Hand-over note: shipyard visit, panel line

The yard welds stiffeners onto flat ship panels. They need a six-axis arc welding robot arm that hangs from their gantry and works downwards. With the other yards on the list, we expect 400 arms a year.

**Gantry.** Its face is 2.3 m above the panel. It takes four M16 bolts on a 320 mm square and two 12 mm pins, 170 mm ahead of the centre and 132 mm to either side. It can carry 260 kg, welding gear included.

**Work.** Reach is 2,015 mm from the vertical axis to the wrist centre. With the torch pointing straight down, the wire must touch the panel 1.3 m from that axis. The arm turns 150° each way, and the torch tilts 110° each way with the seam sensor fitted. Payload is 6 kg at the flange, with up to 12 N m about the wrist. Between seams the three main axes must do 140°/s and the wrist axes 250°/s. Repeatability is 0.1 mm.

**Welding gear, already chosen.** The torch's collision mount fits ISO 9409-1-63-4-M6 and, with the torch, is about 500 mm long from its mounting face to the wire tip. The water-cooled 500 A hose pack is 32 mm thick, comes made up on the torch, ends in a 26 mm pin, and must not bend tighter than three diameters. The wire feeder weighs about 5.5 kg; its place is open.

**Surroundings.** Spatter, grinding dust and damp: IP54. On their present machines, hoses catch on the stiffeners. That has to stop.

**Safety and supply.** People walk below, so the arm must hold its position if the power fails, and must be stopped mechanically if an axis overruns at full speed. A separate cabinet supplies 200 V three-phase. The arm must remember its position through two years unplugged.

**Design reasoning**

**Where the arm has to get to**

The wire tip will be about 646 mm from the wrist centre once the torch and its adapter are on. I put the shoulder 422 mm below the gantry and 195 mm forward of the vertical axis. With an 800 mm upper arm and a forearm 1,000.5 mm long, offset by 200 mm, the stretched arm is 800 + √(1,000.5² + 200²) = 1,820 mm. Adding 195 gives the 2,015 mm asked for.

With the torch upright, the wrist centre hangs 2,300 − 646 − 422 = 1,232 mm below the shoulder. The arm then reaches √(1,820² − 1,232²) + 195 = 1,535 mm sideways, against the 1,300 required.

**Keeping the hose off the stiffeners**

A 32 mm hose slung outside the forearm needs a loose loop to follow axes 4 and 6, and that loop is what catches. I run it through the middle instead. The feeder sits behind the elbow, in line with the forearm. On the gantry it would be lighter for the arm, but the wire would be pushed through metres of moving hose.

The hose passes a 36 mm channel at axis 4, the forearm tube, and 35 mm bores in the wrist. The 26 mm end pin passes them all, so a made-up torch is threaded in from the tool flange.

A forked wrist would need a second cheek and would shut the hose in between the two. I carry the wrist body from one side only, and reducer 5's crossed roller bearing takes the overhung load. The hose still lies open for nearly 400 mm beside the wrist arm.

**Why the forearm is offset**

Motor 3 lies on the elbow axis and crosses the forearm's centre plane. Without an offset the hose would run into it. The belt case of axis 4 reaches 127 mm toward it, and half the motor is 55 mm, so I allow at least 182 mm. At 200 mm there is also height for the feeder's bracket and a 16 mm acetal plate, which insulates the feeder.

**Drives**

Axes 1 to 3 get cycloidal reducers, which stand shocks. The wrist gets hollow strain wave units. Motor torque × ratio × efficiency gives the continuous torque:

- Axis 1: 8 × 118.7 × 0.85 ≈ 800 N m; reducer rated 980. The axis is vertical, so it only accelerates the arm.
- Axis 2: 8 × 121 × 0.85 ≈ 820 N m; reducer 1,078. The outstretched arm needs an estimated 752.
- Axis 3: 3.8 × 126 × 0.85 ≈ 405 N m; reducer 412; estimated need 242.
- Axis 4: 1.27 × 83.3 × 0.7 ≈ 74 N m; reducer 76; estimated need 20.
- Axis 5: 30 N m after seal drag; reducer 34; estimated need 16, the wrist's own weight included.
- Axis 6: 22 N m after its gears and seals; reducer 27; the payload brings at most 12.

The reducers' own bearings carry the links. Their moment ratings must be confirmed with the supplier.

Axis 6 is driven by a belt, a cross shaft through reducer 5, mitre gears and a spur pair. This keeps its motor back in the forearm and the wrist body at 120 mm diameter. Bending axis 5 therefore also turns axis 6, and the controller has to correct for it.

**Links**

At 400 a year, sand casting suits the links. A welded upper arm would need many parts and straightening, and a closed hollow box cannot be drawn from a die without cores.

The upper arm is A356-T6 with 7 mm walls, 144 mm wide at its narrowest and 120 mm deep, thinning to about 80 mm deep near the elbow. Even if the full 2,460 N m shoulder peak acted there, bending would be about 2,460,000 / 109,000 = 23 MPa. The forearm tube, 120 mm outside and 110 inside at its thin end, sees about 20 MPa under axis 3's 1,020 N m peak. Both are far below yield, but the stops load the links harder. Axis 2's blow gives up to 54,000 × 146 / 109,000 = 72 MPa in the upper arm, and axis 1's 80 kN bends both links sideways; that bending has to be worked out before the walls are settled.

The base is grey iron. The turret is ductile iron because it carries the dog that hits the stop of axis 1. Stop blocks and spur gears are 42CrMo4. The sheet covers are laser-cut 3 mm aluminium, and the belt case's cover is milled from 8 mm plate; pulleys are turned aluminium with milled teeth.

**Running into the stops**

I estimate 650 J at axis 1 and 460 J at axis 2 at full speed and reach. Solid polyurethane bumpers take 720 and 505 J when crushed to half. A motor that still drives at peak torque adds 2,400 × 19 / 241 ≈ 190 J and 2,460 × 20 / 146 ≈ 340 J, which is too much for them. At axis 3 it alone brings 130 of the bumper's 140 J. The bumpers sit on screwed steel blocks, so a damaged stop is replaced without touching a casting. The dog is the hardest-worked casting, at an estimated 280 MPa, and needs a real impact test. Grade 400-15 would yield at 250 MPa, so the turret is cast in EN-GJS-500-14 with 400 MPa. Its silicon makes that iron brittle in the cold, so the test must include the yard's lowest temperature.

**Cables**

Seven cables rise through a 52 mm tube on axis 1. They twist over 525 mm between clamps: 165° / 0.525 m = 314° per metre, inside the 360° that torsion cable allows. At the elbow the conduit turns in a ball-bearing swivel. The wrist motors' leads share the acetal guide tube with the hose pack, in a channel of their own.

The welding supply crosses axis 1 as a level bow behind the base. It needs a spring-wire sheath to stay clear of the arm. A phenolic laminate adapter, a laminate plate at the sensor and insulating bushes keep welding current out of the wrist and sensor.

**Building and servicing it**

The turret and reducer 1 go onto the base first, then shoulder and upper arm. Elbow and wrist are built on the bench. The wrist leads are drawn back through the forearm as the wrist is offered up. Each axis is zeroed with a gauge pin through both its links.

The belt case of axis 4 has a split cover, so the belt can be checked and tensioned with the hose in place. Replacing that belt means drawing out hose and leads. The backup cell is changed from outside.

**Check against the brief**

- Reach 2,015 mm: met. Panel contact at 1.3 m: met, 1.53 m.
- Turning 150°: the joint and its harness allow 165°; the supply hose's clearance is to be tested.
- Tilt 110° with sensor: **missed**. The torch alone allows 130°, but the sensor meets the wrist arm at 104° when turned toward it. The sensor's cable also limits axis 6 to about one turn. The sensor must sit further down the torch on a new arm; how far has to be worked out against its viewing distance.
- Payload 6 kg and 12 N m: to be tested. Axis 2 has only about 8 % in hand on the estimate, which must first be redone from the parts' weights.
- Speeds: the ratios are laid out for 160°/s on the main axes and at least 300°/s on the wrist. That asks up to 5,700 rpm of the wrist motors, so it is to be tested.
- Repeatability 0.1 mm: to be tested.
- Mass under 260 kg: the budget is 204 kg with welding gear. My sum of all the parts is higher, about 230 kg. Both are below the limit, but the first arm must be weighed.
- Gantry interface: met, with four 18 mm holes on a 320 mm square and two 12 mm pin holes 170 mm ahead and 132 mm to either side. Torch interface: the flange follows ISO 9409-1-63-4-M6, but the mount's base needs 9 mm holes for the insulating bushes and a 50 mm spigot, to be agreed with its supplier.
- Hose bends of three diameters or more: to be tested. I allow 916 mm of hose from the guide tube to the wrist's mouth for this.
- Hoses off the stiffeners: **missed** for the sensor cable and the supply hose's loop at the elbow, which can still hang down. The open bow at the wrist, the sensor cable, the cable conduits and the supply hose's loop at the elbow remain outside, to be tested over a panel. The torch's tilt leaves no room for a guard over the bow, so the controller must keep it on the wrist's upper side, by a limit on axis 4 that is still to be set. Springs must draw in the sensor cable and the supply loop; their pull and places have to be worked out, and together with the wrist stops, their weight has to fit axis 2's 8 %. The conduits can stay as they are: they reach 237 mm from the elbow axis, so at their lowest they are 2,300 − 422 − 800 − 237 = 841 mm above the panel, higher than common ship stiffeners.
- IP54: seals, O-rings and gaskets are in place; to be tested.
- Holding without power: every motor has a spring brake; to be tested at full reach.
- Overrun stops: **missed** on axes 4 to 6, which have only the controller's limits. Axis 5 needs fixed stops with bumpers, past 110° but short of where the sensor strikes. Axes 4 and 6 need trailing stops, as they turn full circle or more, with axis 6 held to the one turn that the sensor's cable allows; energy and room have to be worked out. Axes 1 to 3 have stops, with about 10 % of energy in hand on axes 1 and 2 if the motors are off, but **missed** if they still drive. Larger bumpers, or switches that cut the drive ahead of them, have to be worked out, then tested.
- 200 V supply: met for the motors, all six rated at 200 V. The cabinet must also supply 24 V for brakes, encoders and sensor, and 42 V for the feeder.
- Position memory: met by calculation, 8.5 Ah / 0.3 mA = 28,000 h, just over three years.

**Not yet in the model below**

- Holding up its release: wrist stops, the springs for sensor cable and supply hose, the sensor's new arm, the limit on axis 4, and the larger bumpers or cut-off switches for axes 1 to 3.

design.py (build123d, millimetres) builds the pieces and their assembly, and ends with product, the parts list, where each made piece names the folder of its shop programs. Its other words: bodies: what moves as one, the first standing still; joins: how the copies of a body hold; joints: a tree, each at 0 in the pose drawn; couples: gears, screws, belts and cables; cables: drawn only; order: each copy with the way it comes from, and how far; show: about six seconds of the product at work; stands: false if it is held, hung or bolted down; mounted: what a wall, door or bench holds; yearly: how many are made in a year; spec: the ratings, loads, sizes and flows of such a product; drives: what moves each axis; tools: tool points with their payload; unit: two parts of one bought reducer or screw. Part 1 of 6:

FILE: design.py
"""Six-axis hollow-wrist arc welding robot, 6 kg, 2,015 mm reach, hung from a gantry.

Each link is drawn as on an upright robot: x forward, z up, and s = -y toward the upper arm's side.
"""
import functools
import math
from collections import namedtuple

from build123d import *


# ---------------------------------------------------------------- axes
CEILING = 2285.7  # gantry face above the work
SHOULDER_X, SHOULDER_Z = 195, 422
UPPER_ARM, ELBOW_OFFSET, FOREARM, FLANGE_X = 800, 200, 1000.5, 112
LEAN, ROLL, BEND, SPIN = 28, 33, 32, 33  # angles of axes 2, 4, 5 and 6 at work
RANGE_1, RANGE_2, RANGE_3 = (-165, 165), (-80, 135), (-81, 155)

BASE = Pos(0, 0, CEILING) * Rot(180, 0, 0)
ARM = BASE * Pos(SHOULDER_X, 0, SHOULDER_Z) * Rot(0, -LEAN, 0)
ELBOW = ARM * Pos(0, 0, UPPER_ARM)
FORE = ELBOW * Pos(0, 0, ELBOW_OFFSET) * Rot(-ROLL, 0, 0)
WRIST = FORE * Pos(FOREARM, 0, 0) * Rot(0, -BEND, 0)
TOOL = WRIST * Rot(SPIN, 0, 0)


def on_x(x, y=0, z=0, way=1):
    return Plane((x, y, z), (0, 1, 0), (way, 0, 0))


def on_s(s, x=0, z=0, way=1):
    return Plane((x, -s, z), (1, 0, 0), (0, -way, 0))


def on_z(z, x=0, y=0, way=1):
    return Plane((x, y, z), (1, 0, 0), (0, 0, way))


def polar(radius, angle, u=0, v=0):
    return u + radius * math.cos(math.radians(angle)), v + radius * math.sin(math.radians(angle))


def ring(circle, count, start=0):
    return [polar(circle / 2, start + 360 * k / count) for k in range(count)]


def corners(du, dv, u=0, v=0):
    return [(u + a * du / 2, v + b * dv / 2) for a, b in ((1, 1), (-1, 1), (-1, -1), (1, -1))]


def on_stops(stop, *spots):
    """These places (behind the struck face, across it) on the block that ends the lug's way anticlockwise, then on the other."""
    ends = [(stop.angle - limit + way * STOP_TURN, way) for limit, way in zip(stop.range, (1, -1))]
    return [polar(stop.lug / 2 + 0.75 * stop.bumper.tall + behind, angle + 90 * way, *polar(stop.radius - way * across, angle)) for angle, way in ends for behind, across in spots]


# ---------------------------------------------------------------- shop standards
DRAFT, STOCK, LEAD_IN, PLAY = 1.5, 3, 0.6, 0.04  # degrees; machining stock; chamfer; clearance of a pilot
TIGHT, SPIGOT_PLAY = 0.02, 0.15  # interference of a large bearing's pressed ring, halved on the small ones; clearance of the dowelled forearm spigots
END_FLOAT, WASHER_6, WASHER_SEAT = 0.3, 1.6, 13  # left at the second of two faces that could seat; thickness and counterbore of ISO 7089 M6
PITCH = {3: 0.5, 4: 0.7, 5: 0.8, 6: 1, 8: 1.25, 10: 1.5, 12: 1.75, 16: 2}
CLEARANCE = {3: 3.4, 4: 4.5, 5: 5.5, 6: 6.6, 8: 9, 10: 11, 12: 13.5, 16: 18}
COUNTERBORE = {3: 6.5, 4: 8, 5: 10, 6: 11, 8: 15, 10: 18, 12: 20}
HEAD = {3: 5.5, 4: 7, 5: 8.5, 6: 10, 8: 13, 10: 16, 12: 18}  # ISO 4762
CORD, GROOVE_DEPTH, GROOVE_WIDTH = 2, 1.6, 2.7  # O-rings

# Screws are of class 12.9 and, like the set screws, go in with thread locker. Covers, the harness box, the connector plate, the tube cap
# and the output faces of reducers 4 to 6 close on liquid gasket. Neither is drawn
# A set of screws: thread, length, the plane that the heads bear on, their places in it, the length clamped, and the side of the heads.
Bolts = namedtuple("Bolts", "d length on spots grip way", defaults=(1,))
Round = namedtuple("Round", "bore outside width")
Servo = namedtuple("Servo", "frame pilot circle screw shaft stub flange stator brake encoder key")
Cycloid = namedtuple("Cycloid", "flange thick pilot rear barrel output face back hub")
Wave = namedtuple("Wave", "flange thick pilot rear output face bore hub end")
Socket = namedtuple("Socket", "at length holes cut pin")
Bumper = namedtuple("Bumper", "d tall thread stud")
# A pair of stops: the radius at which the arm's lug strikes, the lug's width and its angle on the arm, the joint's range, the bumper, the block, and where its dowel stands.
Stop = namedtuple("Stop", "radius lug angle range bumper block dowel")
Foot = namedtuple("Foot", "face fillet plan")

# ---------------------------------------------------------------- bought drives
# Motors have the flanges of their frame size and short shafts; the strain wave units are large-bore types, and their sizes are estimates
SERVO_130 = Servo(130, 110, 145, 8, 22, 46, 14, 120, 40, 32, 6)
SERVO_110 = Servo(110, 95, 130, 8, 19, 40, 12, 112, 38, 25, 6)
SERVO_60 = Servo(60, 50, 70, 4, 14, 23, 8, 74, 28, 20, 5)
SERVO_FLAT = Servo(60, 50, 70, 4, 8, 18.5, 8, 48, 24, 20, 2)
REDUCER_1 = Cycloid(250, 20, 210, 12, 50, 176, 60, 12, 72)
REDUCER_2 = Cycloid(244, 20, 208, 15, 55, 175, 62, 28, 40)
REDUCER_3 = Cycloid(159, 15, 133, 13, 36, 112, 43, 18, 35)
REDUCER_4 = Wave(146, 26, 120, 6, 112, 32, 52, 90, 18)
REDUCER_5 = Wave(90, 10, 74, 14, 68, 20, 21.5, 35, 17.5)
REDUCER_6 = Wave(107, 10, 90, 16, 76, 14, 39, 54, 23)
RATIO_1, RATIO_2, RATIO_3, RATIO_4, RATIO_5, RATIO_6 = 36.75, 121, 126, 50, 80, 30
BEARING_6815, BEARING_6813, BEARING_6801, BEARING_6000 = Round(75, 95, 10), Round(65, 85, 10), Round(12, 21, 5), Round(10, 26, 8)
SEAL_1, SEAL_2, SEAL_3, SEAL_4 = Round(60, 75, 8), Round(40, 55, 8), Round(35, 47, 7), Round(50, 62, 5)
SEAL_6, SEAL_SLEEVE, SEAL_CROSS, SEAL_SCREW = Round(80, 90, 5), Round(38, 48, 4), Round(14, 21, 4), Round(6.7, 11, 1)
LOCK_WASHER = Round(5.3, 10, 0.6)  # DIN 6798 A, drawn flat
WASHER_10, WASHER_12 = Round(10.5, 20, 2), Round(13, 24, 2.5)  # ISO 7089, 300 HV
CIRCLIP, CIRCLIP_GROOVE = Round(9.6, 13.6, 1), 1.1  # DIN 471 10 x 1, drawn without its eyes
SNAP_RING, SHIM = Round(19.4, 22, 1), Round(8, 14, 1)  # for a bore of 21, drawn closed; DIN 988, chosen from 0.8 to 1.2 thick for 0.1 of backlash at the mitre gears
# Every hub of axes 5 and 6 is keyed, and an end screw clamps it on its shoulder with 3.5 kN, so that friction alone bears the motor's 1.9 N m both ways.
KEY, KEY_LENGTH, END_WASHER, END_GAP = 2, 8, Round(3.2, 11, 1.5), 0.5  # DIN 6885 A 2 x 2 x 8; the shaft ends so far inside its hub
END_SCREW = Bolts(3, 10, Plane.XY, [(0, 0)], END_WASHER.width + END_GAP)
BELT_PITCH, BELT_WIDTH, BELT_BACK, PITCH_LINE = 5, 9, 1.7, 0.57  # HTD 5M
TOOTH_GAP, TOOTH_DEPTH, PULLEY_FACE, PULLEY_RIM, PULLEY_HUB = 3.4, 2.2, 10, 1, 7
PULLEY_LENGTH, RECESS_D, RECESS = PULLEY_HUB + PULLEY_RIM + PULLEY_FACE, 13, 2.5  # the wrist's pulleys are recessed at both ends, for the shoulder and the end screw
SMALL_TEETH, LARGE_TEETH, WRIST_TEETH, MOTOR_5_TEETH = 36, 60, 28, 20
PLUG_LENGTH, SOCKET_LENGTH, SOCKET_BLOCK, LUG_END = {12: 36, 16: 36, 23: 36, 40: 70}, 8, 20, 15

# ---------------------------------------------------------------- hard stops and zero holes
# Screwed-on steel blocks carry solid polyurethane bumpers, which are met 0.5 to 3 degrees past the ranges. Crushed to half, they take 720, 505 and 140 J
# at 85, 57 and 25 kN. At full speed and reach, with payload, rotors and gears, axis 1 brings 650 J (80 kN) and axis 2 460 J (54 kN); the rotors then ask
# 4,500 and 1,700 N m of their reducers, which bear five times their rating for a moment. A struck face lies flat on its bumper when that is crushed by a quarter.
BUMPER_1, BUMPER_2, BUMPER_3 = Bumper(55, 38, 10, 10), Bumper(45, 40, 10, 12), Bumper(30, 25, 6, 8)
STOP_1_X, STOP_1_SEAT, STOP_1_SLOT, STOP_1_FOOT, STOP_1_BLADE, STOP_1_AXIS = -241, 183, 8, (58, 110, 24), (21, 76), 52.5
STOP_1_PAD, STOP_1_APRON = (-204, 112), 8  # the pad's front edge and half its width, out to the side walls of the box; the roof is so much thicker from there to the cone
# The wedge under the turret's ear that meets the stop of axis 1 is thinnest at its neck, and flares from there, inside the stop, into the turret's disc.
DOG_X, DOG_Z, DOG_TURN, DOG_NECK = (108, 302), (211, 290), 12, 213
DOG_FLARE, DOG_ROOT_Z, DOG_KNEE_X = [(107, 86), (198, 24)], 234, 212
STOP_2 = Stop(146, 50, 110, RANGE_2, BUMPER_2, (40, 46, 45), (31, 0))
STOP_3 = Stop(97, 36, -100, RANGE_3, BUMPER_3, (52, 30, 30), (8, 0))
STOP_TURN, STOP_DOWEL, STOP_DOWEL_DEPTH, LUG_GAP, LUG_2_SPAN, LUG_3_SPAN = 7, (10, 24), 16, 4, (127, 185), (82.5, 112)
# Each lug runs by a fillet into a foot, which spreads the blow to the hub and both side walls: the foot's face, the fillet, and the foot's outline about the hub's axis.
LUG_2_FOOT = Foot(101, 12, [(-102, 62, 14), (0, 0, -91), (48, 86, 6), (40, 200, 14), (-94, 196, 14)])
LUG_3_FOOT = Foot(111, 6, [(46, -62, 8), (0, 0, -66), (-52, -58, 8), (-52, -124, 8), (46, -124, 8)])
# With an axis at zero, a gauge pin passes through its reamed hole in both links.
GAUGE = {1: 5, 2: 8, 3: 5, 4: 5, 5: 4, 6: 4}
ZERO = {1: (0, 144.5), 2: polar(STOP_2.radius, STOP_2.angle), 3: polar(89, STOP_3.angle), 4: polar(78, 228), 5: (-42.5, 0), 6: (0, -53)}
ZERO_DEPTH, ZERO_BOSS = 8, {2: 20, 3: 14}

BASE_SIDE, BASE_PLATE, BASE_HEIGHT, ANCHOR_PITCH = 370, 24, 205, 320
BASE_PINS, BASE_PIN = [(170, 132), (170, -132)], 12
FIXTURE, TURRET_HOLES = 7, ring(268, 4, 45)  # the castings are screwed down by these to be machined
SPOT_DEPTH, ANCHOR_SEAT, EYE_SEAT = 2, 36, 28
LIFTING = Bolts(10, BASE_PLATE, on_z(BASE_PLATE), corners(232, 336), 0)  # for DIN 580 eye bolts and the fall restraint
BASE_ROOM_R, FOOT_HOLE, FOOT_RECESS, FOOT_DEPTH = 167.5, 312, 340, 9
BOX_END, BOX_WIDTH, BOX_HEIGHT, WINDOW, WINDOW_Z = -270, 250, 165, (194, 112, 27), 82
DECK_UNDER, DECK, DECK_RIM, DECK_PAD = 126, 150, 4, 164
TURRET_UNDER, TURRET_TOP = DECK + REDUCER_1.face, 293
MODULE_1, PINION_TEETH, CENTRE_TEETH, GEAR_Z, GEAR_FACE = 2, 26, 84, 247, 16
MOTOR_1_X = -MODULE_1 * (PINION_TEETH + CENTRE_TEETH) / 2
GEAR_ROOF, PINION_ROOM, PINION_FLOOR, MOTOR_1_SEAT = 266, 62, 242, 5 + GROOVE_DEPTH  # an O-ring lies under the motor's pilot
TUBE_D, TUBE_BORE, TUBE_FLANGE, TUBE_RING_Z, TUBE_TOP = 60, 52, Round(52, 88, 8), 138, TURRET_TOP - 0.5
TUBE_CAP, CAP_Y, CAP_POST, TUBE_GROMMET = (76, 106, 6), 6, 14, 46  # the cap reaches further on the side of its post
GROMMET_FLANGE, BARB_LENGTH, TUBE_BARB = 1.5, 2.5, 1.2
# Place and diameter of the cables through axis 1: power and encoder of motor 1, of motor 2, then the arm's power, signals and sensor data
HARNESS = [(-7.5, 7.5, 12), (0, 17.5, 6), (7.5, 7.5, 12), (17.5, 0, 6), (-7.5, -7.5, 12), (7.5, -7.5, 10), (0, -17.5, 6)]
CONDUIT_CABLES, CONDUIT_BORE = [(-5.5, 0, 12), (6.5, 0, 10), (1.5, 7.5, 6)], 27
CLAMP_HEIGHT, CLAMP_WIDTH, CLAMP_SPAN, HARNESS_CLAMP_AT, HARNESS_Z, HOSE_CLAMP_AT = 56, 30, 60, (-80, -88), 58, (-88, 345)
SHEET, PANEL, HANGER_SHEET, SOCKET_FLANGE, LUG, CLAMP_SQUEEZE = 3, 4, 6, 4.5, 1, 0.6
HANGER_S, HANGER_Z, HANGER_GLAND_X = 240, 338, -20
X1, X2, SOCKET_CUT = Socket((-64, 0), 140, 130, 108, 5), Socket((64, -15), 93, 83, 66, 1.6), 36  # housings of size 24B and 10B
COUPLING_Y, OUTLET_AT, OUTLET, CELL_NECK, CELL = 160, (64, 45), 10, 16, (26.2, 50)  # IEC size C
BOARD, BOARD_HOLES, POST = (96, 90, 1.6), corners(62, 80), 25
BOARD_PLUGS = {"inlet": (0, -8), "encoder 1": (-24, 26), "encoder 2": (-24, 14), "arm": (22, 20), "brakes": (-9, -34), "cell": (-12, 38)}
DECK_SCREWS = Bolts(12, 40, on_z(DECK_UNDER), ring(132, 9), DECK - DECK_UNDER, -1)
CASE_1_SCREWS = Bolts(10, 35, on_z(TURRET_UNDER - REDUCER_1.thick), ring(232, 12, 15), REDUCER_1.thick, -1)
TUBE_SCREWS = Bolts(5, 16, on_z(DECK_UNDER - TUBE_FLANGE.width), ring(78, 4, 45), TUBE_FLANGE.width, -1)
GEAR_SCREWS = Bolts(5, 20, on_z(GEAR_Z + 10), ring(98, 6), 10)
MOTOR_1_SCREWS = Bolts(8, 25, on_z(TURRET_TOP + SERVO_130.flange, MOTOR_1_X), ring(SERVO_130.circle, 4, 45), SERVO_130.flange)
PLATE_SCREWS = Bolts(5, 12, on_x(BOX_END - PANEL, 0, WINDOW_Z), corners(214, 130) + [(0, 65), (0, -65)], PANEL, -1)
SOCKET_SCREWS = Bolts(4, 8, on_x(BOX_END - PANEL - SOCKET_FLANGE, 0, WINDOW_Z), [p for socket in (X1, X2) for p in corners(32, socket.holes, *socket.at)], SOCKET_FLANGE, -1)
POST_SCREWS = Bolts(3, 10, on_x(BOX_END - PANEL, 0, WINDOW_Z), BOARD_HOLES, PANEL, -1)
BOARD_SCREWS = Bolts(3, 6, on_x(BOX_END + POST + BOARD[2], 0, WINDOW_Z), BOARD_HOLES, BOARD[2])
HANGER_SCREWS = Bolts(6, 16, on_z(TURRET_TOP + HANGER_SHEET), corners(50, 22, 0, -72), HANGER_SHEET)
STOP_1_SCREWS = Bolts(12, 30, on_z(STOP_1_SEAT + 11), corners(30, 82, STOP_1_X), 11)
FOOT_SCREWS = Bolts(5, 10, on_z(FOOT_DEPTH - SHEET), ring(326, 8, 22.5), SHEET, -1)
DRAINS = Bolts(8, 10, on_z(DECK - DECK_RIM), ring(236, 4, 45), 0)  # shut by set screws
CAP_SCREWS = Bolts(5, 12, on_z(TURRET_TOP + TUBE_CAP[2]), corners(56, 92, 0, CAP_Y), TUBE_CAP[2])
TURRET_CLAMP_Z = TURRET_TOP + TUBE_CAP[2] + GROMMET_FLANGE + CLAMP_WIDTH / 2
TURRET_CLAMP_SCREWS = Bolts(6, 70, on_s(CLAMP_HEIGHT / 2, 0, TURRET_CLAMP_Z), [(CLAMP_SPAN / 2, 0), (-CLAMP_SPAN / 2, 0)], CLAMP_HEIGHT)
HARNESS_CLAMP_SCREWS = Bolts(6, 70, on_z(HARNESS_Z - CLAMP_HEIGHT / 2, *HARNESS_CLAMP_AT), [(0, CLAMP_SPAN / 2), (0, -CLAMP_SPAN / 2)], CLAMP_HEIGHT, -1)
HOSE_CLAMP_SCREWS = Bolts(6, 65, on_s(HANGER_S + CLAMP_HEIGHT, *HOSE_CLAMP_AT), [(CLAMP_SPAN / 2, 0), (-CLAMP_SPAN / 2, 0)], CLAMP_HEIGHT)
BASE_EARTH = Bolts(5, 10, on_z(DECK_UNDER - LUG - LOCK_WASHER.width), [(-62, 0)], LUG + LOCK_WASHER.width, -1)
GREASE_1 = Bolts(8, 8, on_z(TURRET_TOP), [(-22, 70), (22, 70)], 0)
# Grease goes in at the turret, rises through the hung reducer 1 and leaves with the air by a pocket in the deck, whose line ends on the connector plate.
VENT_1, VENT_POCKET = Bolts(6, 8, on_z(DECK_UNDER), [polar(49.5, 100)], 0, -1), (polar(39.5, 100), 24, 3)

# ---------------------------------------------------------------- shoulder
EAR_R, EAR_NEAR, EAR_FAR, EAR_FLOOR = 134, -6, 46, 12
MOTOR_2_S, CASE_2_S = -12, 52
HUB_2_S = CASE_2_S + REDUCER_2.face
CASE_2_SCREWS = Bolts(10, 35, on_s(CASE_2_S + REDUCER_2.thick, SHOULDER_X, SHOULDER_Z), ring(227, 12), REDUCER_2.thick)
MOTOR_2_SCREWS = Bolts(8, 25, on_s(MOTOR_2_S - SERVO_130.flange, SHOULDER_X, SHOULDER_Z), ring(SERVO_130.circle, 4, 45), SERVO_130.flange, -1)
INPUT_2_SCREW = Bolts(6, 60, on_s(MOTOR_2_S + SERVO_130.stub + 48, SHOULDER_X, SHOULDER_Z), [(0, 0)], 48)  # with its bonded seal
STOP_2_SCREWS = Bolts(10, 50, on_s(CASE_2_S + 30, SHOULDER_X, SHOULDER_Z), on_stops(STOP_2, (13, 12.5), (13, -12.5)), 30)
GREASE_2 = Bolts(8, 8, on_s(MOTOR_2_S, SHOULDER_X, SHOULDER_Z), [(0, 82), (0, -82)], 0, -1)

# ---------------------------------------------------------------- upper arm
MOTOR_3_S, CASE_3_S = 35, 75
HUB_3_S = CASE_3_S + REDUCER_3.face
ARM_NEAR, ARM_PARTING, ARM_FAR, ARM_PAD, ARM_WALL, ARM_HALF = 80, 150, 200, 205, 7, 72
HUB_2_R, HUB_3_R, HUB_FLOOR, HUB_RIM, CREASE_Z = 122, 88, 134, 4, 600
HATCH_2, HATCH_3, HATCH_MID, HATCH_Z = 160, 112, 64, 380  # openings on the far side
CORE_PLUG_Z, CORE_PLUG, PANEL_SCREW_Z = 497, 24, 451
HUB_2_SCREWS = Bolts(12, 40, on_s(HUB_FLOOR + WASHER_12.width), ring(130, 9, 110), HUB_FLOOR + WASHER_12.width - HUB_2_S)
HUB_3_SCREWS = Bolts(10, 35, on_s(HUB_FLOOR + WASHER_10.width, 0, UPPER_ARM), ring(84, 9, 90), HUB_FLOOR + WASHER_10.width - HUB_3_S)
HUB_2_DOWEL, HUB_3_DOWEL, HUB_DOWEL_DEPTH = (10, 22), (8, 20), 12  # the pilot centres each hub, and one diamond pin on its bolt circle clocks it
HUB_2_PIN, HUB_3_PIN, PIN_PLAY, PIN_NOSE = (65, 130), (42, 110), 0.015, 2  # radius and angle of each pin; its head is g6 in H7
HUB_2_DOWELS, HUB_3_DOWELS = [polar(*HUB_2_PIN)], [polar(*HUB_3_PIN)]
EDGE_BOSSES, EDGE_BOSS, EDGE_BOSS_X = (577, 662), 20, 81
HATCH_2_SCREWS = Bolts(5, 10, on_s(ARM_PAD + SHEET), ring(HATCH_2 + 18, 6), SHEET)
HATCH_3_SCREWS = Bolts(5, 10, on_s(ARM_PAD + SHEET, 0, UPPER_ARM), ring(HATCH_3 + 18, 6), SHEET)
HATCH_MID_SCREWS = Bolts(5, 10, on_s(ARM_PAD + SHEET, 0, HATCH_Z), ring(HATCH_MID + 18, 4, 45), SHEET)
GREASE_3, GREASE_BOSS = Bolts(8, 8, on_s(HUB_FLOOR + STOCK), [(0, 0), (0, UPPER_ARM)], 0), 22
ARM_EARTH = Bolts(5, 8, on_s(HUB_FLOOR + LUG + LOCK_WASHER.width, 0, UPPER_ARM), [(21, 0)], LUG + LOCK_WASHER.width)
PANEL_SCREW = Bolts(6, 6, on_s(ARM_NEAR - 3, 0, PANEL_SCREW_Z), [(0, 0)], 0, -1)

# ---------------------------------------------------------------- elbow and axis 4
WEB_NEAR, WEB_FAR, ELBOW_HUB_R = 40, 71, 92
CASE_REAR, CASE_FLOOR, CASE_FRONT, COVER_4 = 60, 80, 88, 8
HOUSING_R, HOUSING_END, CASE_R, LOBE_R, CASE_RIM = 74, 190, 78, 47, 11
BELT_4_SPAN, BELT_4_ANGLE = 108, -48
MOTOR_4_Y, MOTOR_4_Z = polar(BELT_4_SPAN, BELT_4_ANGLE, 0, ELBOW_OFFSET)
PLATE, BELT_4_X = 4, 64  # motor plates; rear edge of the pulleys
SHAFT_4_REAR, SHAFT_4_FLANGE, PULLEY_4_RECESS = 94, 5, 10  # where the large pulley's hub seats on the drive shaft; the shaft's flange; the room for the screw heads
SHAFT_4_D, PULLEY_4_NECK = 70, 84  # the shoulders at the bearing's inner ring, and the neck that shuts its outer ring in
PULLEY_4_JOURNAL = BEARING_6813.bore + TIGHT
HUB_4_X, TUBE_REAR, TUBE_FRONT = HOUSING_END + REDUCER_4.face, 240, 634
FLANGE_D, FLANGE_CIRCLE, FLANGE_THICK, FLANGE_EDGE, SPIGOT_D, SPIGOT_H = 166, 150, 17, 0.4, 130, 4
TUBE_REAR_R, TUBE_FRONT_R, TUBE_WALL, TUBE_ROOT = 67, 60, 5, 1  # the backs of the flanges are turned down into the cast fillets, so near to the tube
GUIDE_D, GUIDE_PLAY, GUIDE_FLANGE, GUIDE_END = 50, 0.5, Round(50, 76, 5), TUBE_REAR + 4
GUIDE_HOSE = (5, 36)  # place and diameter of the hose pack's channel
# The wrist leads' channel is two holes and a slot that is open to the hose pack's. Their round plugs pass the empty hose channel, the leads are laid aside, and the hose pack shuts them in
GUIDE_LEADS, GUIDE_LEAD, GUIDE_SLOT = [(-17.25, -6), (-17.25, 6)], 9.5, corners(11, 15, -15.5)
BRACKET_X, BRACKET_Z, BRACKET_Y, FEEDER_PLATE = (-97, 46), (78, 106), 30, 16
FEEDER_X, FEEDER_Z, FEEDER_Y, FEEDER_LID = (-262, -78), (140, 282), (-60, 26), 62
JUNCTION, JUNCTION_AT, JUNCTION_WALL, WEB_HOLE, WEB_HOLE_AT = (104, 164, 60), (144, 174), 8, 28, (150, 115)  # behind the elbow
LID_V, BOX_GLAND_AT = -30, (-5, -54)
TERMINAL, TERMINAL_V, USER_GLANDS, WRIST_SOCKETS = (84, 36, 32), 24, (-25, 0, 25), (-8, 58)
AT_LOBE = on_x(CASE_FRONT, MOTOR_4_Y, MOTOR_4_Z).location * Rot(0, 0, BELT_4_ANGLE)
CASE_3_SCREWS = Bolts(6, 25, on_s(CASE_3_S + REDUCER_3.thick), ring(146, 12), REDUCER_3.thick)
MOTOR_3_SCREWS = Bolts(8, 25, on_s(MOTOR_3_S - SERVO_110.flange), ring(SERVO_110.circle, 4, 45), SERVO_110.flange, -1)
INPUT_3_SCREW = Bolts(6, 35, on_s(MOTOR_3_S + SERVO_110.stub + 23), [(0, 0)], 23)
STOP_3_SCREWS = Bolts(10, 40, on_s(CASE_3_S + 19), on_stops(STOP_3, (22, 0), (41.5, 0)), 19)
DRAIN_3, DRAIN_FACE, DRAIN_DEPTH = Bolts(8, 8, on_x(-87, -57, 19), [(0, 0)], 0, -1), 16, 36  # lets the old grease out of reducer 3
WEB_FIXTURE, TIP_RELIEF, LIMITER, LIMITER_GRIP = [(108, 80), (156, 80)], (10, 2), 9, 0.08
WEB_CABLES, GROMMET_LIP = [(4, -5, 8), (-4, -5, 6), (4, 3, 6), (-4, 3, 6)], 2  # place and diameter of the motor cables in the web hole
CASE_4_SCREWS = Bolts(5, 30, on_x(HOUSING_END + 20, 0, ELBOW_OFFSET), ring(133, 12, 15), 20)
SHAFT_4_SCREWS = Bolts(3, 10, on_x(HOUSING_END - REDUCER_4.end - SHAFT_4_FLANGE, 0, ELBOW_OFFSET), ring(80, 6), SHAFT_4_FLANGE, -1)
PULLEY_4_SCREWS = Bolts(3, 25, on_x(BELT_4_X + PULLEY_4_RECESS, 0, ELBOW_OFFSET), ring(58.5, 6), SHAFT_4_REAR - BELT_4_X - PULLEY_4_RECESS, -1)
MOTOR_4_SCREWS = Bolts(4, 12, Plane(AT_LOBE).offset(PLATE + SERVO_60.flange), ring(SERVO_60.circle, 4, 45), SERVO_60.flange)
PLATE_4_SCREWS = Bolts(5, 12, Plane(AT_LOBE).offset(PLATE), [(-23, 39), (-23, -39)], PLATE)
PULLEY_END_SCREW = Bolts(5, 12, on_x(BELT_4_X + 2, MOTOR_4_Y, MOTOR_4_Z), [(0, 0)], 3, -1)
COVER_4_SCREWS = Bolts(4, 12, on_x(CASE_REAR - 4, 0, ELBOW_OFFSET), [polar(CASE_R - 5.5, BELT_4_ANGLE + a) for a in (75, 127, 180, 233, 285)]
                       + [polar(LOBE_R - 5.5, BELT_4_ANGLE + a, *polar(BELT_4_SPAN, BELT_4_ANGLE)) for a in (-65, 0, 65)], 4, -1)
BRACKET_SCREWS = Bolts(8, 70, on_s(9 - BRACKET_Y), [(-80, 91), (-36, 91)], MOTOR_3_S + BRACKET_Y - 9, -1)
FEEDER_PLATE_SCREWS = Bolts(6, 20, on_z(BRACKET_Z[1] + FEEDER_PLATE / 2 + WASHER_6), corners(98, 40, -19, -3), FEEDER_PLATE / 2 + WASHER_6)
FEEDER_SCREWS = Bolts(6, 30, on_z(BRACKET_Z[1] - WASHER_6), corners(120, 56, -185, -14), FEEDER_PLATE + WASHER_6, -1)
JUNCTION_SCREWS = Bolts(5, 60, on_s(CASE_3_S + 50, *JUNCTION_AT), corners(78, 34, -5, -57), 50)
LID_SCREWS = Bolts(4, 10, on_s(CASE_3_S + JUNCTION[2] + SHEET, *JUNCTION_AT), corners(92, 100, 0, 26), SHEET)
TERMINAL_SCREWS = Bolts(3, 20, on_s(CASE_3_S + JUNCTION_WALL + 16, JUNCTION_AT[0], JUNCTION_AT[1] + TERMINAL_V), [(-36, 0), (36, 0)], 16)
HUB_4_SCREWS = Bolts(6, 16, on_x(HUB_4_X + 7), ring(94, 8, 22.5), 7)
GUIDE_SCREWS = Bolts(4, 12, on_x(CASE_REAR - COVER_4 - GUIDE_FLANGE.width, 0, ELBOW_OFFSET), ring(64, 4, BELT_4_ANGLE + 45), GUIDE_FLANGE.width, -1)
TUBE_REAR_SCREWS, ACCESS = Bolts(6, 30, on_x(TUBE_REAR + FLANGE_THICK), ring(FLANGE_CIRCLE, 9, 17), FLANGE_THICK), 11  # driven through holes in the front flange
TUBE_FRONT_SCREWS = Bolts(8, 35, on_x(TUBE_FRONT + 18), ring(FLANGE_CIRCLE, 9, 188)[:7], 18)  # none under the motor box
BACK_FACE = (88.5, 193, 230, 45, 4)  # radius, start and sweep of the path of the cutter that faces their seats, its diameter and its width
FLANGE_CAST = (-6, 20, 17.5)  # the wrist arm's flange as cast: its face, whose stock feeds the arm's root; its back under the screws; its back where that cutter runs out
TUBE_DOWELS, DOWEL, DOWEL_DEPTH = [polar(FLANGE_CIRCLE / 2, 157)], 6, 11
AT_DOG = Rot(ROLL, 0, 0) * on_z(FLANGE_D / 2, HUB_4_X + 8).location
DOG = (42, 26, 32)
DOG_SCREWS = Bolts(4, 30, Plane(AT_DOG).offset(22), [(0, -6), (0, 6)], 22.2)

# ---------------------------------------------------------------- wrist arm and axis 5
MOTOR_BOX_X, MOTOR_BOX_Z, MOTOR_BOX_NEAR = (648, 826), (43, 135), -17
BOX_COVER, BOX_COVER_AT, BOX_HATCH = (80, 42), (MOTOR_BOX_X[0] - 2, -34, 110), (56, 22)
SIDE_NEAR, SIDE_FLOOR, SIDE_RIM, SIDE_FAR, RIM, HUB_5_R = 65, 71, 108, 137, 9, 56
HOSE_BORE, HOSE_BORE_EDGE, HOSE_BORE_FLARE = 48, 2, 6  # the hose pack slides here as axis 5 bends: a chamfer behind, a cast bell mouth in front
DUCT, DUCT_AT, DUCT_CABLES = 22, (-11, 40), [(-4.5, 0, 7), (4.5, 0, 7)]
WRIST_PLUGS, WRIST_PLUG = [(MOTOR_BOX_NEAR, 708, 84), (SIDE_NEAR - 1, 934, -2)], 18
CASE_5_S, MOTOR_5_S, MOTOR_6_S = 80, 84, 98
MOTOR_5_X, MOTOR_6_X, WRIST_MOTOR_Z, EARS = 783, 706, 89, [(-39, 27), (39, -27)]
POST_FACE, COVER_WALL = 20, 5.5
OUTPUT_5_S, BELT_5_S, BELT_6_S = CASE_5_S - REDUCER_5.face, 95.5, 109.5
CASE_5_SCREWS = Bolts(3, 16, on_s(CASE_5_S + REDUCER_5.thick, FOREARM), ring(82, 8, 22.5), REDUCER_5.thick)
PULLEY_5_SCREWS = Bolts(3, 10, on_s(BELT_5_S + 7.5, FOREARM), ring(29, 4, 45), 5.5)
MOTOR_5_SCREWS = Bolts(4, 12, on_s(MOTOR_5_S - SERVO_FLAT.flange, MOTOR_5_X, WRIST_MOTOR_Z), ring(SERVO_FLAT.circle, 4, 45), SERVO_FLAT.flange, -1)
MOTOR_6_SCREWS = MOTOR_5_SCREWS._replace(on=on_s(MOTOR_6_S - SERVO_FLAT.flange, MOTOR_6_X, WRIST_MOTOR_Z))
PLATE_5_SCREWS = Bolts(5, 12, on_s(MOTOR_5_S + PLATE, MOTOR_5_X, WRIST_MOTOR_Z), EARS, PLATE)
PLATE_6_SCREWS = PLATE_5_SCREWS._replace(on=on_s(MOTOR_6_S + PLATE, MOTOR_6_X, WRIST_MOTOR_Z))
BOX_COVER_SCREWS = Bolts(4, 8, on_x(BOX_COVER_AT[0] - SHEET, *BOX_COVER_AT[1:]), corners(BOX_COVER[0] - 10, BOX_COVER[1] - 10), SHEET, -1)

# ---------------------------------------------------------------- wrist body and axis 6
BODY_R, BODY_REAR, BODY_END, CAP_END, DISC_R, DISC_NEAR = 60, 45, 96, 107, 48, 46
CASE_6_X, GEAR_ROOM, GEAR_FLOOR = 86, 64, 51
LAY_TEETH, RING_TEETH, RING_FACE, MITRE_TEETH, MITRE_BACK = 25, 57, 8, 20, 19  # module 1
LAY_S, LAY_SEAT_X, MITRE_ROOM, LAY_ROOM, SHAFT_END = (LAY_TEETH + RING_TEETH) / 2, GEAR_FLOOR - 2 * BEARING_6000.width, 23, 28, 8
LAY_JOURNAL, CROSS_JOURNAL, CROSS_FLOOR, LAY_BOSS_END = BEARING_6000.bore + TIGHT / 2, BEARING_6801.bore + TIGHT / 2, LAY_S - 4.5, -20
MOUTH_X, MOUTH, MOUTH_FLARE, CAP_RING, CAP_CORD = 36, 35, 7, 113, 1.5  # the bell mouth keeps the hose pack off the turning sleeve; the cap's O-ring
RETAINER, RETAINER_ROOM, RETAINER_ANGLES = Round(3.2, 9, 0.8), 13, (55, -55)  # washers that keep the lay shaft's bearings in against the mitre gear's thrust
RETAINER_SCREWS = Bolts(3, 6, on_x(GEAR_FLOOR + RETAINER.width, -LAY_S), [polar(16.6, a) for a in RETAINER_ANGLES], RETAINER.width)
INPUT_6_X, OUTPUT_6_X = CASE_6_X - REDUCER_6.end, CASE_6_X + REDUCER_6.face
TOOL_RIM, TOOL_RECESS, SLEEVE_BORE, TOOL_PIN = 80, 40, 35, [(31.5, 0)]  # ISO 9409-1-63-4-M6
BODY_SCREWS = Bolts(4, 16, on_s(OUTPUT_5_S - 9), ring(56, 8)[1:], 9, -1)
CASE_6_SCREWS = Bolts(3, 25, on_x(CAP_END - 3.5), ring(100, 8, 22.5), CAP_END - 3.5 - CASE_6_X)
RING_SCREWS = Bolts(3, 12, on_x(INPUT_6_X - RING_FACE), ring(47.5, 6), RING_FACE, -1)
FLANGE_SCREWS = Bolts(4, 14, on_x(FLANGE_X - 4.5), ring(63, 8, 22.5), FLANGE_X - 4.5 - OUTPUT_6_X)
NIPPLE_6 = Bolts(6, 6, on_x(BODY_REAR - 3), [polar(33, 320)], 0, -1)
VENT_6 = Bolts(8, 8, on_x(LAY_BOSS_END, 6 - LAY_S), [(0, 0)], 0, -1)  # lets the old grease out of the wrist
GREASE_PORTS_6 = [(NIPPLE_6._replace(length=10), 11), (VENT_6._replace(length=20), 14)]  # each with its spot face

# ---------------------------------------------------------------- torch and seam sensor
ADAPTER_END, RING_END, MOUNT_END, LABEL_END, COLLAR_END, CONE_END, NUT_END, NECK_END, TIP = 125, 140, 156, 220, 238, 302, 344, 560, 646
ADAPTER_D, SENSOR_RING_D, RING_LUG, ARM_THICK, TORCH_PILOT, TORCH_BORE = 116, 100, 60, 36, 50, 36
SENSOR, SENSOR_TILT, SENSOR_PLATE, SENSOR_NOSE = (130, 52, 70), 9, 8, (26, 57)
# The laminate adapter, the bushes round the four torch screws and the laminate sensor plate keep the welding current out of the robot and the sensor.
BUSH, BUSH_HEAD, BUSH_HOLE, BUSH_SEAT = Round(6.2, 8.8, 20), Round(6.2, 13.6, 2), 9, 14
RING_PIN, RING_DOWEL, RING_DOWEL_DEPTH = [(-31.5, 0)], 28, 6  # clocks the sensor ring and the collision mount on the adapter
AT_SENSOR = Pos(236, 0, 113) * Rot(0, SENSOR_TILT, 0)
TOOL_SCREWS = Bolts(6, 45, on_x(FLANGE_X + 35), ring(63, 4, 45), 35)
SENSOR_ARM_SCREWS = Bolts(5, 20, on_z(RING_LUG + 10, (ADAPTER_END + RING_END) / 2), [(0, -11), (0, 11)], 10)
SENSOR_PLATE_SCREWS = Bolts(5, 16, on_s(-ARM_THICK / 2 - SENSOR_PLATE), [(178, 114), (212, 106)], SENSOR_PLATE, -1)
SENSOR_SCREWS = Bolts(4, 16, Plane(AT_SENSOR * on_s(-ARM_THICK / 2 - SENSOR_PLATE).location), [(12, -16), (12, 16)], SENSOR_PLATE, -1)


# ================================================================ features
def half_section(outline, on):
    """The (radius, height) outline about the plane's normal. A third value breaks that corner: a chamfer, or a radius if it is negative."""
    points = [Vector(*p[:2]) for p in outline]
    with BuildSketch(Plane(on.origin, on.x_dir, -on.y_dir)) as half:
        with BuildLine():
            ends = []
            for k, corner in enumerate(points):
                back, ahead = (points[k - 1] - corner).normalized(), (points[(k + 1) % len(points)] - corner).normalized()
                size = outline[k][2] if len(outline[k]) > 2 else 0
                reach = size if size >= 0 else -size / math.tan(math.radians(back.get_angle(ahead)) / 2)
                ends.append((corner + back * reach, corner + ahead * reach))
                if size > 0:
                    Line(*ends[-1])
                elif size < 0:
                    TangentArc(*ends[-1], tangent=-back)
            for k in range(len(ends)):
                Line(ends[k - 1][1], ends[k][0])
        make_face()
    return half.sketch


def turned(outline, on=Plane.XY, mode=Mode.ADD):
    revolve(half_section(outline, on), Axis(on.origin, on.z_dir), mode=mode)


def disc(d, z0, z1, on=Plane.XY, bore=0, edge=0, mode=Mode.ADD):
    turned([(bore / 2, z0), (d / 2, z0, edge), (d / 2, z1, edge), (bore / 2, z1)], on, mode)


def faced(on, d, bore=0):
    """Takes the machining stock off a round pad."""
    disc(d, 0, 3 * STOCK, on, bore, mode=Mode.SUBTRACT)


def seat(on, d, depth, lead=LEAD_IN, boss=0):
    """A bore into the face, with its lead-in; a boss may stay in its middle."""
    mouth = [(d / 2, -lead), (d / 2 + lead, 0)] if lead else [(d / 2, 0)]
    turned([(boss / 2, 0), (boss / 2, -depth), (d / 2, -depth), *mouth], on, Mode.SUBTRACT)


def tangents(circles):
    """The straight runs of a band laid anticlockwise round circles (u, v, radius); a negative radius is a hollow."""
    runs = []
    for (u0, v0, r0), (u1, v1, r1) in zip(circles, circles[1:] + circles[:1]):
        side = math.degrees(math.atan2(v1 - v0, u1 - u0) - math.acos((r0 - r1) / math.hypot(u1 - u0, v1 - v0)))
        runs.append((polar(r0, side, u0, v0), polar(r1, side, u1, v1), side))
    return runs


def wrapped(circles, on, grow=0):
    """The outline round those circles, grown all round."""
    circles = [(u, v, r + grow) for u, v, r in circles]
    runs = tangents(circles)
    with BuildSketch(on) as outline:
        with BuildLine():
            for k, (u, v, r) in enumerate(circles):
                turn = (runs[k][2] - runs[k - 1][2]) % 360 - 360 * (r < 0)
                ThreePointArc(runs[k - 1][1], polar(r, runs[k - 1][2] + turn / 2, u, v), runs[k][0])
                Line(*runs[k][:2])
        make_face()
    return outline.sketch


def oblong(u0, u1, v0, v1, r):
    return [(u1 - r, v1 - r, r), (u0 + r, v1 - r, r), (u0 + r, v0 + r, r), (u1 - r, v0 + r, r)]


def centred(du, dv, r, u=0, v=0):
    return oblong(u - du / 2, u + du / 2, v - dv / 2, v + dv / 2, r)


def slab(circles, on, height, grow=0, mode=Mode.ADD):
    extrude(wrapped(circles, on, grow), abs(height), on.z_dir * math.copysign(1, height), mode=mode)


def drafted(circles, on, height, edge=0, grow=0, draft=DRAFT):
    """The outline drawn from the plane with draft, its far edge rounded."""
    way = on.z_dir * math.copysign(1, height)
    face = wrapped(circles, on, grow).face()
    with BuildPart() as block:
        extrude(face if face.normal_at().dot(way) > 0 else -face, abs(height), way, taper=draft)
        if edge:
            fillet(block.faces().sort_by(Axis((0, 0, 0), way))[-1].edges(), edge)
    return block.part


def pad(on, d, height, edge=2):
    """A round cast boss that stands on the plane."""
    turned([(0, 0), (d / 2 + abs(height) * math.tan(math.radians(2 * DRAFT)), 0), (d / 2, height, -edge), (0, height)], on)


def places(bolts, piece=Location()):
    """Where the heads bear, z toward the head; as seen from a piece that stands at the place given."""
    return [piece.inverse() * bolts.on.location * Pos(*spot) * Rot(180 * (bolts.way < 0), 0, 0) for spot in bolts.spots]


def cut_at(spots, outline):
    with BuildPart() as tool:
        turned(outline)
    with Locations(*spots):
        add(tool.part, mode=Mode.SUBTRACT)


def thread_depth(bolts):
    return bolts.length - bolts.grip + 2 * PITCH[bolts.d]


def tapped(bolts, piece=Location(), through=0):
    """The threads for these screws: blind, with the drill's run-out and point, or through so much."""
    r, core, top = bolts.d / 2, (bolts.d - PITCH[bolts.d]) / 2, -bolts.grip
    end = top - (through or thread_depth(bolts))
    floor = end - 2 * PITCH[bolts.d]
    cut_at(places(bolts, piece), [(0, top + 0.3), (r, top + 0.3), (r, end)] + ([(0, end)] if through else [(core, end), (core, floor), (0, floor - core * math.tan(math.radians(20)))]))


def drilled(bolts, piece=Location(), sunk=0):
    """The clearance holes for these screws, counterbored so deep."""
    r, big = CLEARANCE[bolts.d] / 2, COUNTERBORE.get(bolts.d, 0) / 2
    cut_at(places(bolts, piece), [(0, -bolts.grip - 0.5), (r, -bolts.grip - 0.5), (r, 0)] + ([(big, 0), (big, sunk), (0, sunk)] if sunk else [(0, 0)]))


def holes(on, spots, d, depth):
    cut_at([on.location * Pos(*spot) for spot in spots], [(0, 0), (d / 2, 0), (d / 2, -depth), (0, -depth)])


def reamed(on, spots, d, depth, run_out=1):
    """Blind dowel holes, with the drill's run-out and point."""
    core = d / 2 - 0.1
    step = [(core, -depth), (core, -depth - run_out)] if run_out else []
    cut_at([on.location * Pos(*spot) for spot in spots], [(0, 0), (d / 2, 0), (d / 2, -depth), *step, (0, -depth - run_out - core * math.tan(math.radians(20)))])


def stop_pads(stop, grow):
    """The outlines of the pads under a pair of stop blocks."""
    length, width, _ = stop.block
    spots = on_stops(stop, *corners(length - 6, width - 6, length / 2))
    return [[(u, v, 3 + grow) for u, v in spots[k:k + 4]] for k in (0, 4)]


def stop_places(stop, on):
    """Of the two blocks: on the pad, in the middle of the struck face, x pointing away from the lug."""
    return [on.location * Pos(*spot) * Rot(0, 0, stop.angle - limit + way * (90 + STOP_TURN)) for spot, limit, way in zip(on_stops(stop, (0, 0)), stop.range, (1, -1))]


def lug_plan(stop, span, grow=0):
    return [(*polar(v, stop.angle + 90, *polar(u, stop.angle)), 4 + grow) for u, v, _ in oblong(*span, -stop.lug / 2, stop.lug / 2, 4)]


def threads(bolts, piece=Location(), male=False):
    depth = bolts.length if male else thread_depth(bolts)
    return [{"male": male, "d": bolts.d, "pitch": PITCH[bolts.d], "from": list((p * Pos(0, 0, -bolts.grip)).position), "to": list((p * Pos(0, 0, -bolts.grip - depth)).position)} for p in places(bolts, piece)]


def groove(d, z):
    """Outline of an O-ring groove in a shaft of diameter d, rising through z."""
    return [(d / 2, z - GROOVE_WIDTH / 2), (d / 2 - GROOVE_DEPTH, z - GROOVE_WIDTH / 2), (d / 2 - GROOVE_DEPTH, z + GROOVE_WIDTH / 2), (d / 2, z + GROOVE_WIDTH / 2)]


def key_top(servo):
    return servo.shaft / 2 + 0.4 * servo.key


def keyway(servo, z0, z1):
    """DIN 6885 keyway for that motor's key."""
    with Locations((0, 0, z0)):
        Box(key_top(servo) + 0.3, servo.key, z1 - z0, align=(Align.MIN, Align.CENTER, Align.MIN), mode=Mode.SUBTRACT)


def set_screw_hole(d, z, reach):
    with Locations(on_x(0, 0, z)):
        Cylinder(d / 2, reach, align=(Align.CENTER, Align.CENTER, Align.MIN), mode=Mode.SUBTRACT)


def key_place(z):
    """On the floor of the keyseat, on +x of one of the wrist's shaft ends; x runs along the shaft."""
    return Plane((key_top(SERVO_FLAT) - KEY, 0, z), (0, 0, 1), (1, 0, 0))


def end_screw(face, way):
    """The screw that clamps a hub by this face, its head on that side."""
    return END_SCREW._replace(on=on_z(face + way * END_WASHER.width), way=way)


def keyed_end(z, screw):
    with BuildSketch(key_place(z)) as keyseat:
        SlotOverall(KEY_LENGTH, KEY)
    extrude(keyseat.sketch, KEY, mode=Mode.SUBTRACT)
    tapped(screw)


def involute_gear(module, teeth, z, backlash):
    """Outline of a 20 degree spur gear with a tooth on +x."""
    pitch, pressure = module * teeth / 2, math.radians(20)
    base, root, tip = pitch * math.cos(pressure), pitch - 1.25 * module, pitch + module
    rolled = lambda r: math.tan(a := math.acos(base / r)) - a
    half = lambda r: math.degrees((math.pi * module / 2 - backlash) / (2 * pitch) + rolled(pitch) - rolled(max(r, base)))
    radii = [max(base, root) + (tip - max(base, root)) * k / 4 for k in range(5)]
    with BuildSketch(on_z(z)) as wheel:
        with BuildLine():
            for k in range(teeth):
                a, step = 360 * k / teeth, 360 / teeth
                for side in (-1, 1):
                    Spline(*[polar(r, a + side * half(r)) for r in radii])
                    if root < base:
                        Line(polar(root, a + side * half(root)), polar(base, a + side * half(base)))
                ThreePointArc(polar(tip, a - half(tip)), polar(tip, a), polar(tip, a + half(tip)))
                ThreePointArc(polar(root, a + half(root)), polar(root, a + step / 2), polar(root, a + step - half(root)))
        make_face()
    return wheel.sketch


def pulley_radius(teeth):
    return round(teeth * BELT_PITCH / (2 * math.pi) - PITCH_LINE, 2)


def pulley_teeth(teeth, z0, z1):
    """HTD 5M grooves."""
    with BuildSketch(on_z(z0)) as gaps:
        with PolarLocations(pulley_radius(teeth) - TOOTH_DEPTH + TOOTH_GAP / 2 + 1, teeth):
            SlotCenterToCenter(2, TOOTH_GAP)
    extrude(gaps.sketch, z1 - z0, (0, 0, 1), mode=Mode.SUBTRACT)


# ================================================================ castings: the skin, the room that the core leaves, then the machining
@functools.cache
def base_skin():
    with BuildPart() as skin:
        add(drafted(centred(BASE_SIDE, BASE_SIDE, 25), on_z(-STOCK), BASE_PLATE + STOCK, 4))
        turned([(0, 10), (180, 10), (178, 70, -120), (152, 176, -60), (150, BASE_HEIGHT + STOCK, -2), (139, BASE_HEIGHT + STOCK, -2), (133, DECK - 4, -8),
                (104, DECK - 4, -5), (102, DECK + DECK_RIM + STOCK, -2), (0, DECK + DECK_RIM + STOCK)])
        box = drafted(oblong(BOX_END - 5.5, -40, -BOX_WIDTH / 2, BOX_WIDTH / 2, 10), on_z(-STOCK), BOX_HEIGHT + STOCK, 8, draft=1.1)
        add(box - Pos(0, 0, 140) * Cone(139, 145, 60, align=(Align.CENTER, Align.CENTER, Align.MIN)))
        front, half = STOP_1_PAD
        add(drafted(oblong(BOX_END - 2.5, front, -half, half, 8), on_z(BOX_HEIGHT - 15), STOP_1_SEAT + STOP_1_SLOT - BOX_HEIGHT + 15, 1))
        add(drafted([*oblong(BOX_END - 2, -100, -half - 4, half + 4, 6), (0, 0, -141)], on_z(BOX_HEIGHT - 10), STOP_1_APRON + 10, 3))
    return skin.part

@functools.cache
def base_room():
    with BuildPart() as room:
        turned([(0, -STOCK - 1), (FOOT_HOLE / 2, -STOCK - 1), (FOOT_HOLE / 2, BASE_PLATE, -3), (BASE_ROOM_R, BASE_PLATE + 2, -4), (167, 68, -110), (150, 132, -12), (DECK_PAD / 2 + 8, 132, -6),
                (DECK_PAD / 2 - 2, DECK_UNDER - STOCK, -6), (0, DECK_UNDER - STOCK)])
        box = drafted(oblong(BOX_END + 17, -60, 11 - BOX_WIDTH / 2, BOX_WIDTH / 2 - 11, 8), on_z(10), BOX_HEIGHT - 22, 6)
        add(box - [Pos(0, 0, z) * Cylinder(r, height, align=(Align.CENTER, Align.CENTER, Align.MIN), mode=Mode.PRIVATE) for r, z, height in ((160, 120, 60), (FOOT_RECESS / 2 + 6, 0, BASE_PLATE + 1))])
        for spot in HARNESS_CLAMP_SCREWS.spots:
            add(drafted(centred(24, 24, 11, *spot), on_z(DECK - 10, *HARNESS_CLAMP_AT), HARNESS_Z + CLAMP_HEIGHT / 2 - STOCK - DECK + 10, 2, draft=3), mode=Mode.SUBTRACT)
    return room.part


STOP_1_KEYWAY = centred(STOP_1_FOOT[0] + 36, STOP_1_FOOT[1] + 0.1, 11, STOP_1_X)


@functools.cache
def make_base():
    with BuildPart() as base:
        add(base_skin())
        add(base_room(), mode=Mode.SUBTRACT)
        faced(on_z(0, way=-1), 700)
        faced(on_z(DECK_UNDER, way=-1), DECK_PAD)
        faced(on_z(BASE_HEIGHT), 320)
        faced(on_z(DECK + DECK_RIM), 216)
        slab(STOP_1_KEYWAY, on_z(STOP_1_SEAT), STOP_1_SLOT + 1, mode=Mode.SUBTRACT)
        seat(on_z(0, way=-1), FOOT_RECESS, FOOT_DEPTH)
        faced(on_x(BOX_END, 0, WINDOW_Z, -1), 360)
        seat(on_z(DECK + DECK_RIM), REDUCER_1.output, DECK_RIM)
        seat(on_z(DECK_UNDER, way=-1), TUBE_D, 30)
        slab(centred(*WINDOW), on_x(BOX_END, 0, WINDOW_Z), 22, mode=Mode.SUBTRACT)
        holes(on_z(BASE_PLATE), corners(ANCHOR_PITCH, ANCHOR_PITCH), ANCHOR_SEAT, SPOT_DEPTH)
        holes(on_z(BASE_PLATE), LIFTING.spots, EYE_SEAT, SPOT_DEPTH)
        for spot in places(HARNESS_CLAMP_SCREWS):
            faced(Plane(spot).offset(-CLAMP_HEIGHT), 24)
        holes(on_z(BASE_PLATE), corners(ANCHOR_PITCH, ANCHOR_PITCH), CLEARANCE[16], BASE_PLATE)
        holes(on_z(BASE_PLATE), BASE_PINS, BASE_PIN, BASE_PLATE)
        tapped(LIFTING, through=BASE_PLATE)
        tapped(DRAINS, through=16)
        drilled(DECK_SCREWS)
        for bolts in (TUBE_SCREWS, PLATE_SCREWS, STOP_1_SCREWS, FOOT_SCREWS, HARNESS_CLAMP_SCREWS, BASE_EARTH, VENT_1):
            tapped(bolts)
        holes(on_z(DECK), VENT_1.spots, VENT_1.d - PITCH[VENT_1.d], DECK - DECK_UNDER)
        holes(on_z(DECK), [VENT_POCKET[0]], *VENT_POCKET[1:])
        reamed(on_z(BASE_HEIGHT), [ZERO[1]], GAUGE[1], ZERO_DEPTH)
    return base.part


TURRET_GATE = MOTOR_1_X - 69  # the gate is milled off flush with the wall
TURRET_PAD = oblong(-200, 42, -110, 110, 12)
EAR = [(SHOULDER_X, SHOULDER_Z, EAR_R), (60, 262, 10), (130, 226, 10), (174, 228, 15), (218, 249, -22), (290, 281, 18)]


def dog_half(x):
    """Half the thickness of the turret's wedge, so far from axis 1."""
    return x * math.tan(math.radians(DOG_TURN)) - (STOP_1_BLADE[0] / 2 + 0.75 * BUMPER_1.tall) / math.cos(math.radians(DOG_TURN))


def dog():
    top, _, root, tip = oblong(*DOG_X, *DOG_Z, 8)
    with BuildPart() as wedge:
        for way in (1, -1):
            add(drafted([top, (DOG_KNEE_X, *top[1:]), (root[0], DOG_ROOT_Z - 8, 8), root, tip], on_s(0), 90 * way))
        with BuildSketch():
            flank = DOG_FLARE + [(x, dog_half(x)) for x in (DOG_NECK, DOG_X[1] + 1)]
            Polygon(*[(x, -y) for x, y in flank], *flank[::-1], align=None)
            fillet(vertices().filter_by_position(Axis.X, *DOG_X), 16)
        extrude(amount=DOG_Z[1] + 1, mode=Mode.INTERSECT)
    return wedge.part


@functools.cache
def turret_skin():
    with BuildPart() as skin:
        turned([(0, TURRET_UNDER - STOCK), (150, TURRET_UNDER - STOCK), (150, 228, -10), (130, 243, -12), (104, 247, -8), (101, 274, -10), (0, 286)])
        for way in (1, -1):
            add(drafted(oblong(MOTOR_1_X - 70, MOTOR_1_X + 74, 232, TURRET_TOP + STOCK + 2, 8), on_s(0), 68 * way, 6))
            add(drafted(oblong(-48, 41, 252, TURRET_TOP + STOCK + 3, 6), on_s(0), 96 * way, 6))
            add(drafted(oblong(TURRET_GATE - 4, MOTOR_1_X, 252, 290, 1), on_s(0), 26 * way))
        add(drafted(EAR, on_s(0), EAR_FAR, 6))
        add(drafted(EAR, on_s(0), EAR_NEAR, 4))
        pad(on_s(EAR_FAR - 10, SHOULDER_X, SHOULDER_Z), 250, CASE_2_S + STOCK - EAR_FAR + 10)
        pad(on_s(0, SHOULDER_X, SHOULDER_Z), 196, MOTOR_2_S - STOCK)
        for plan in (*stop_pads(STOP_2, 2.5), centred(ZERO_BOSS[2] + 4, ZERO_BOSS[2] + 14, ZERO_BOSS[2] / 2, ZERO[2][0], ZERO[2][1] - 5)):
            for height in (CASE_2_S + STOCK, EAR_NEAR - 1):
                add(drafted(plan, on_s(0, SHOULDER_X, SHOULDER_Z), height, draft=1.2))
        add(dog())
        turned([(0, EAR_FLOOR), (96, EAR_FLOOR, -8), (100, 70), (0, 70)], on_s(0, SHOULDER_X, SHOULDER_Z), Mode.SUBTRACT)
    return skin.part


@functools.cache
def turret_room():
    with BuildPart() as room:
        turned([(0, TURRET_UNDER - 12), (93, TURRET_UNDER - 12), (91, GEAR_ROOF, -4), (26, GEAR_ROOF, -4), (26, TURRET_TOP + 10), (0, TURRET_TOP + 10)])
    return room.part


@functools.cache
def make_turret():
    under, top, motor_1 = on_z(TURRET_UNDER, way=-1), on_z(TURRET_TOP), on_z(TURRET_TOP, MOTOR_1_X)
    case_2, motor_2 = on_s(CASE_2_S, SHOULDER_X, SHOULDER_Z), on_s(MOTOR_2_S, SHOULDER_X, SHOULDER_Z, -1)
    with BuildPart() as turret:
        add(turret_skin())
        add(turret_room(), mode=Mode.SUBTRACT)
        disc(306, 0, 12, under, mode=Mode.SUBTRACT)
        seat(under, REDUCER_1.pilot, REDUCER_1.rear + 1)
        seat(on_z(GEAR_ROOF, way=-1), BEARING_6815.outside, BEARING_6815.width + END_FLOAT, 1)  # H7: the outer ring slides in as the turret is lowered
        seat(on_z(GEAR_ROOF, way=-1), BEARING_6815.outside - 6, BEARING_6815.width + 2, 0)
        slab(TURRET_PAD, top, 10, mode=Mode.SUBTRACT)
        slab(centred(80, 70, 1, 0, 265), on_x(TURRET_GATE), -8, mode=Mode.SUBTRACT)
        seat(top, SEAL_1.outside, SEAL_1.width)
        seat(top, TUBE_D + 4, 20, 0)
        seat(motor_1, SERVO_130.pilot, MOTOR_1_SEAT)
        seat(motor_1, PINION_ROOM, TURRET_TOP - PINION_FLOOR, 0)
        faced(case_2, 330)
        for plan in stop_pads(STOP_2, 3):
            slab(plan, case_2, STOCK + 1, mode=Mode.SUBTRACT)
        seat(case_2, REDUCER_2.pilot, REDUCER_2.rear + 1)
        faced(motor_2, 204)
        seat(motor_2, SERVO_130.pilot, 6)
        seat(motor_2.offset(-6), SEAL_2.outside, SEAL_2.width)
        seat(motor_2, SEAL_2.bore + 8, 30, 0)
        for bolts in (CASE_1_SCREWS, MOTOR_1_SCREWS, HANGER_SCREWS, CAP_SCREWS, CASE_2_SCREWS, MOTOR_2_SCREWS, STOP_2_SCREWS):
            tapped(bolts)
        reamed(case_2, on_stops(STOP_2, STOP_2.dowel), STOP_DOWEL[0], STOP_DOWEL_DEPTH)
        holes(on_z(TURRET_UNDER + 30), [ZERO[1]], GAUGE[1], 30)
        holes(case_2, [ZERO[2]], GAUGE[2], CASE_2_S - EAR_NEAR + 2)
        holes(on_z(TURRET_UNDER + 40), TURRET_HOLES, FIXTURE, 40)
        tapped(GREASE_1, through=30)
        tapped(GREASE_2, through=28)
    return turret.part


ARM_GATE = -HUB_2_R - 1
GATE_CUT = (HUB_2_R - 0.6, -74, -32, 20, 48)  # the gate is milled off flush with the hub: radius, start and sweep of the cut, the cutter, and the cut's length along the axis
ARM_PLAN = [(0, 0, HUB_2_R), (ARM_HALF + 1500, 470, -1500), (ARM_HALF + 200, 690, -200), (0, UPPER_ARM, HUB_3_R), (-ARM_HALF - 200, 690, -200), (-ARM_HALF - 1500, 470, -1500)]
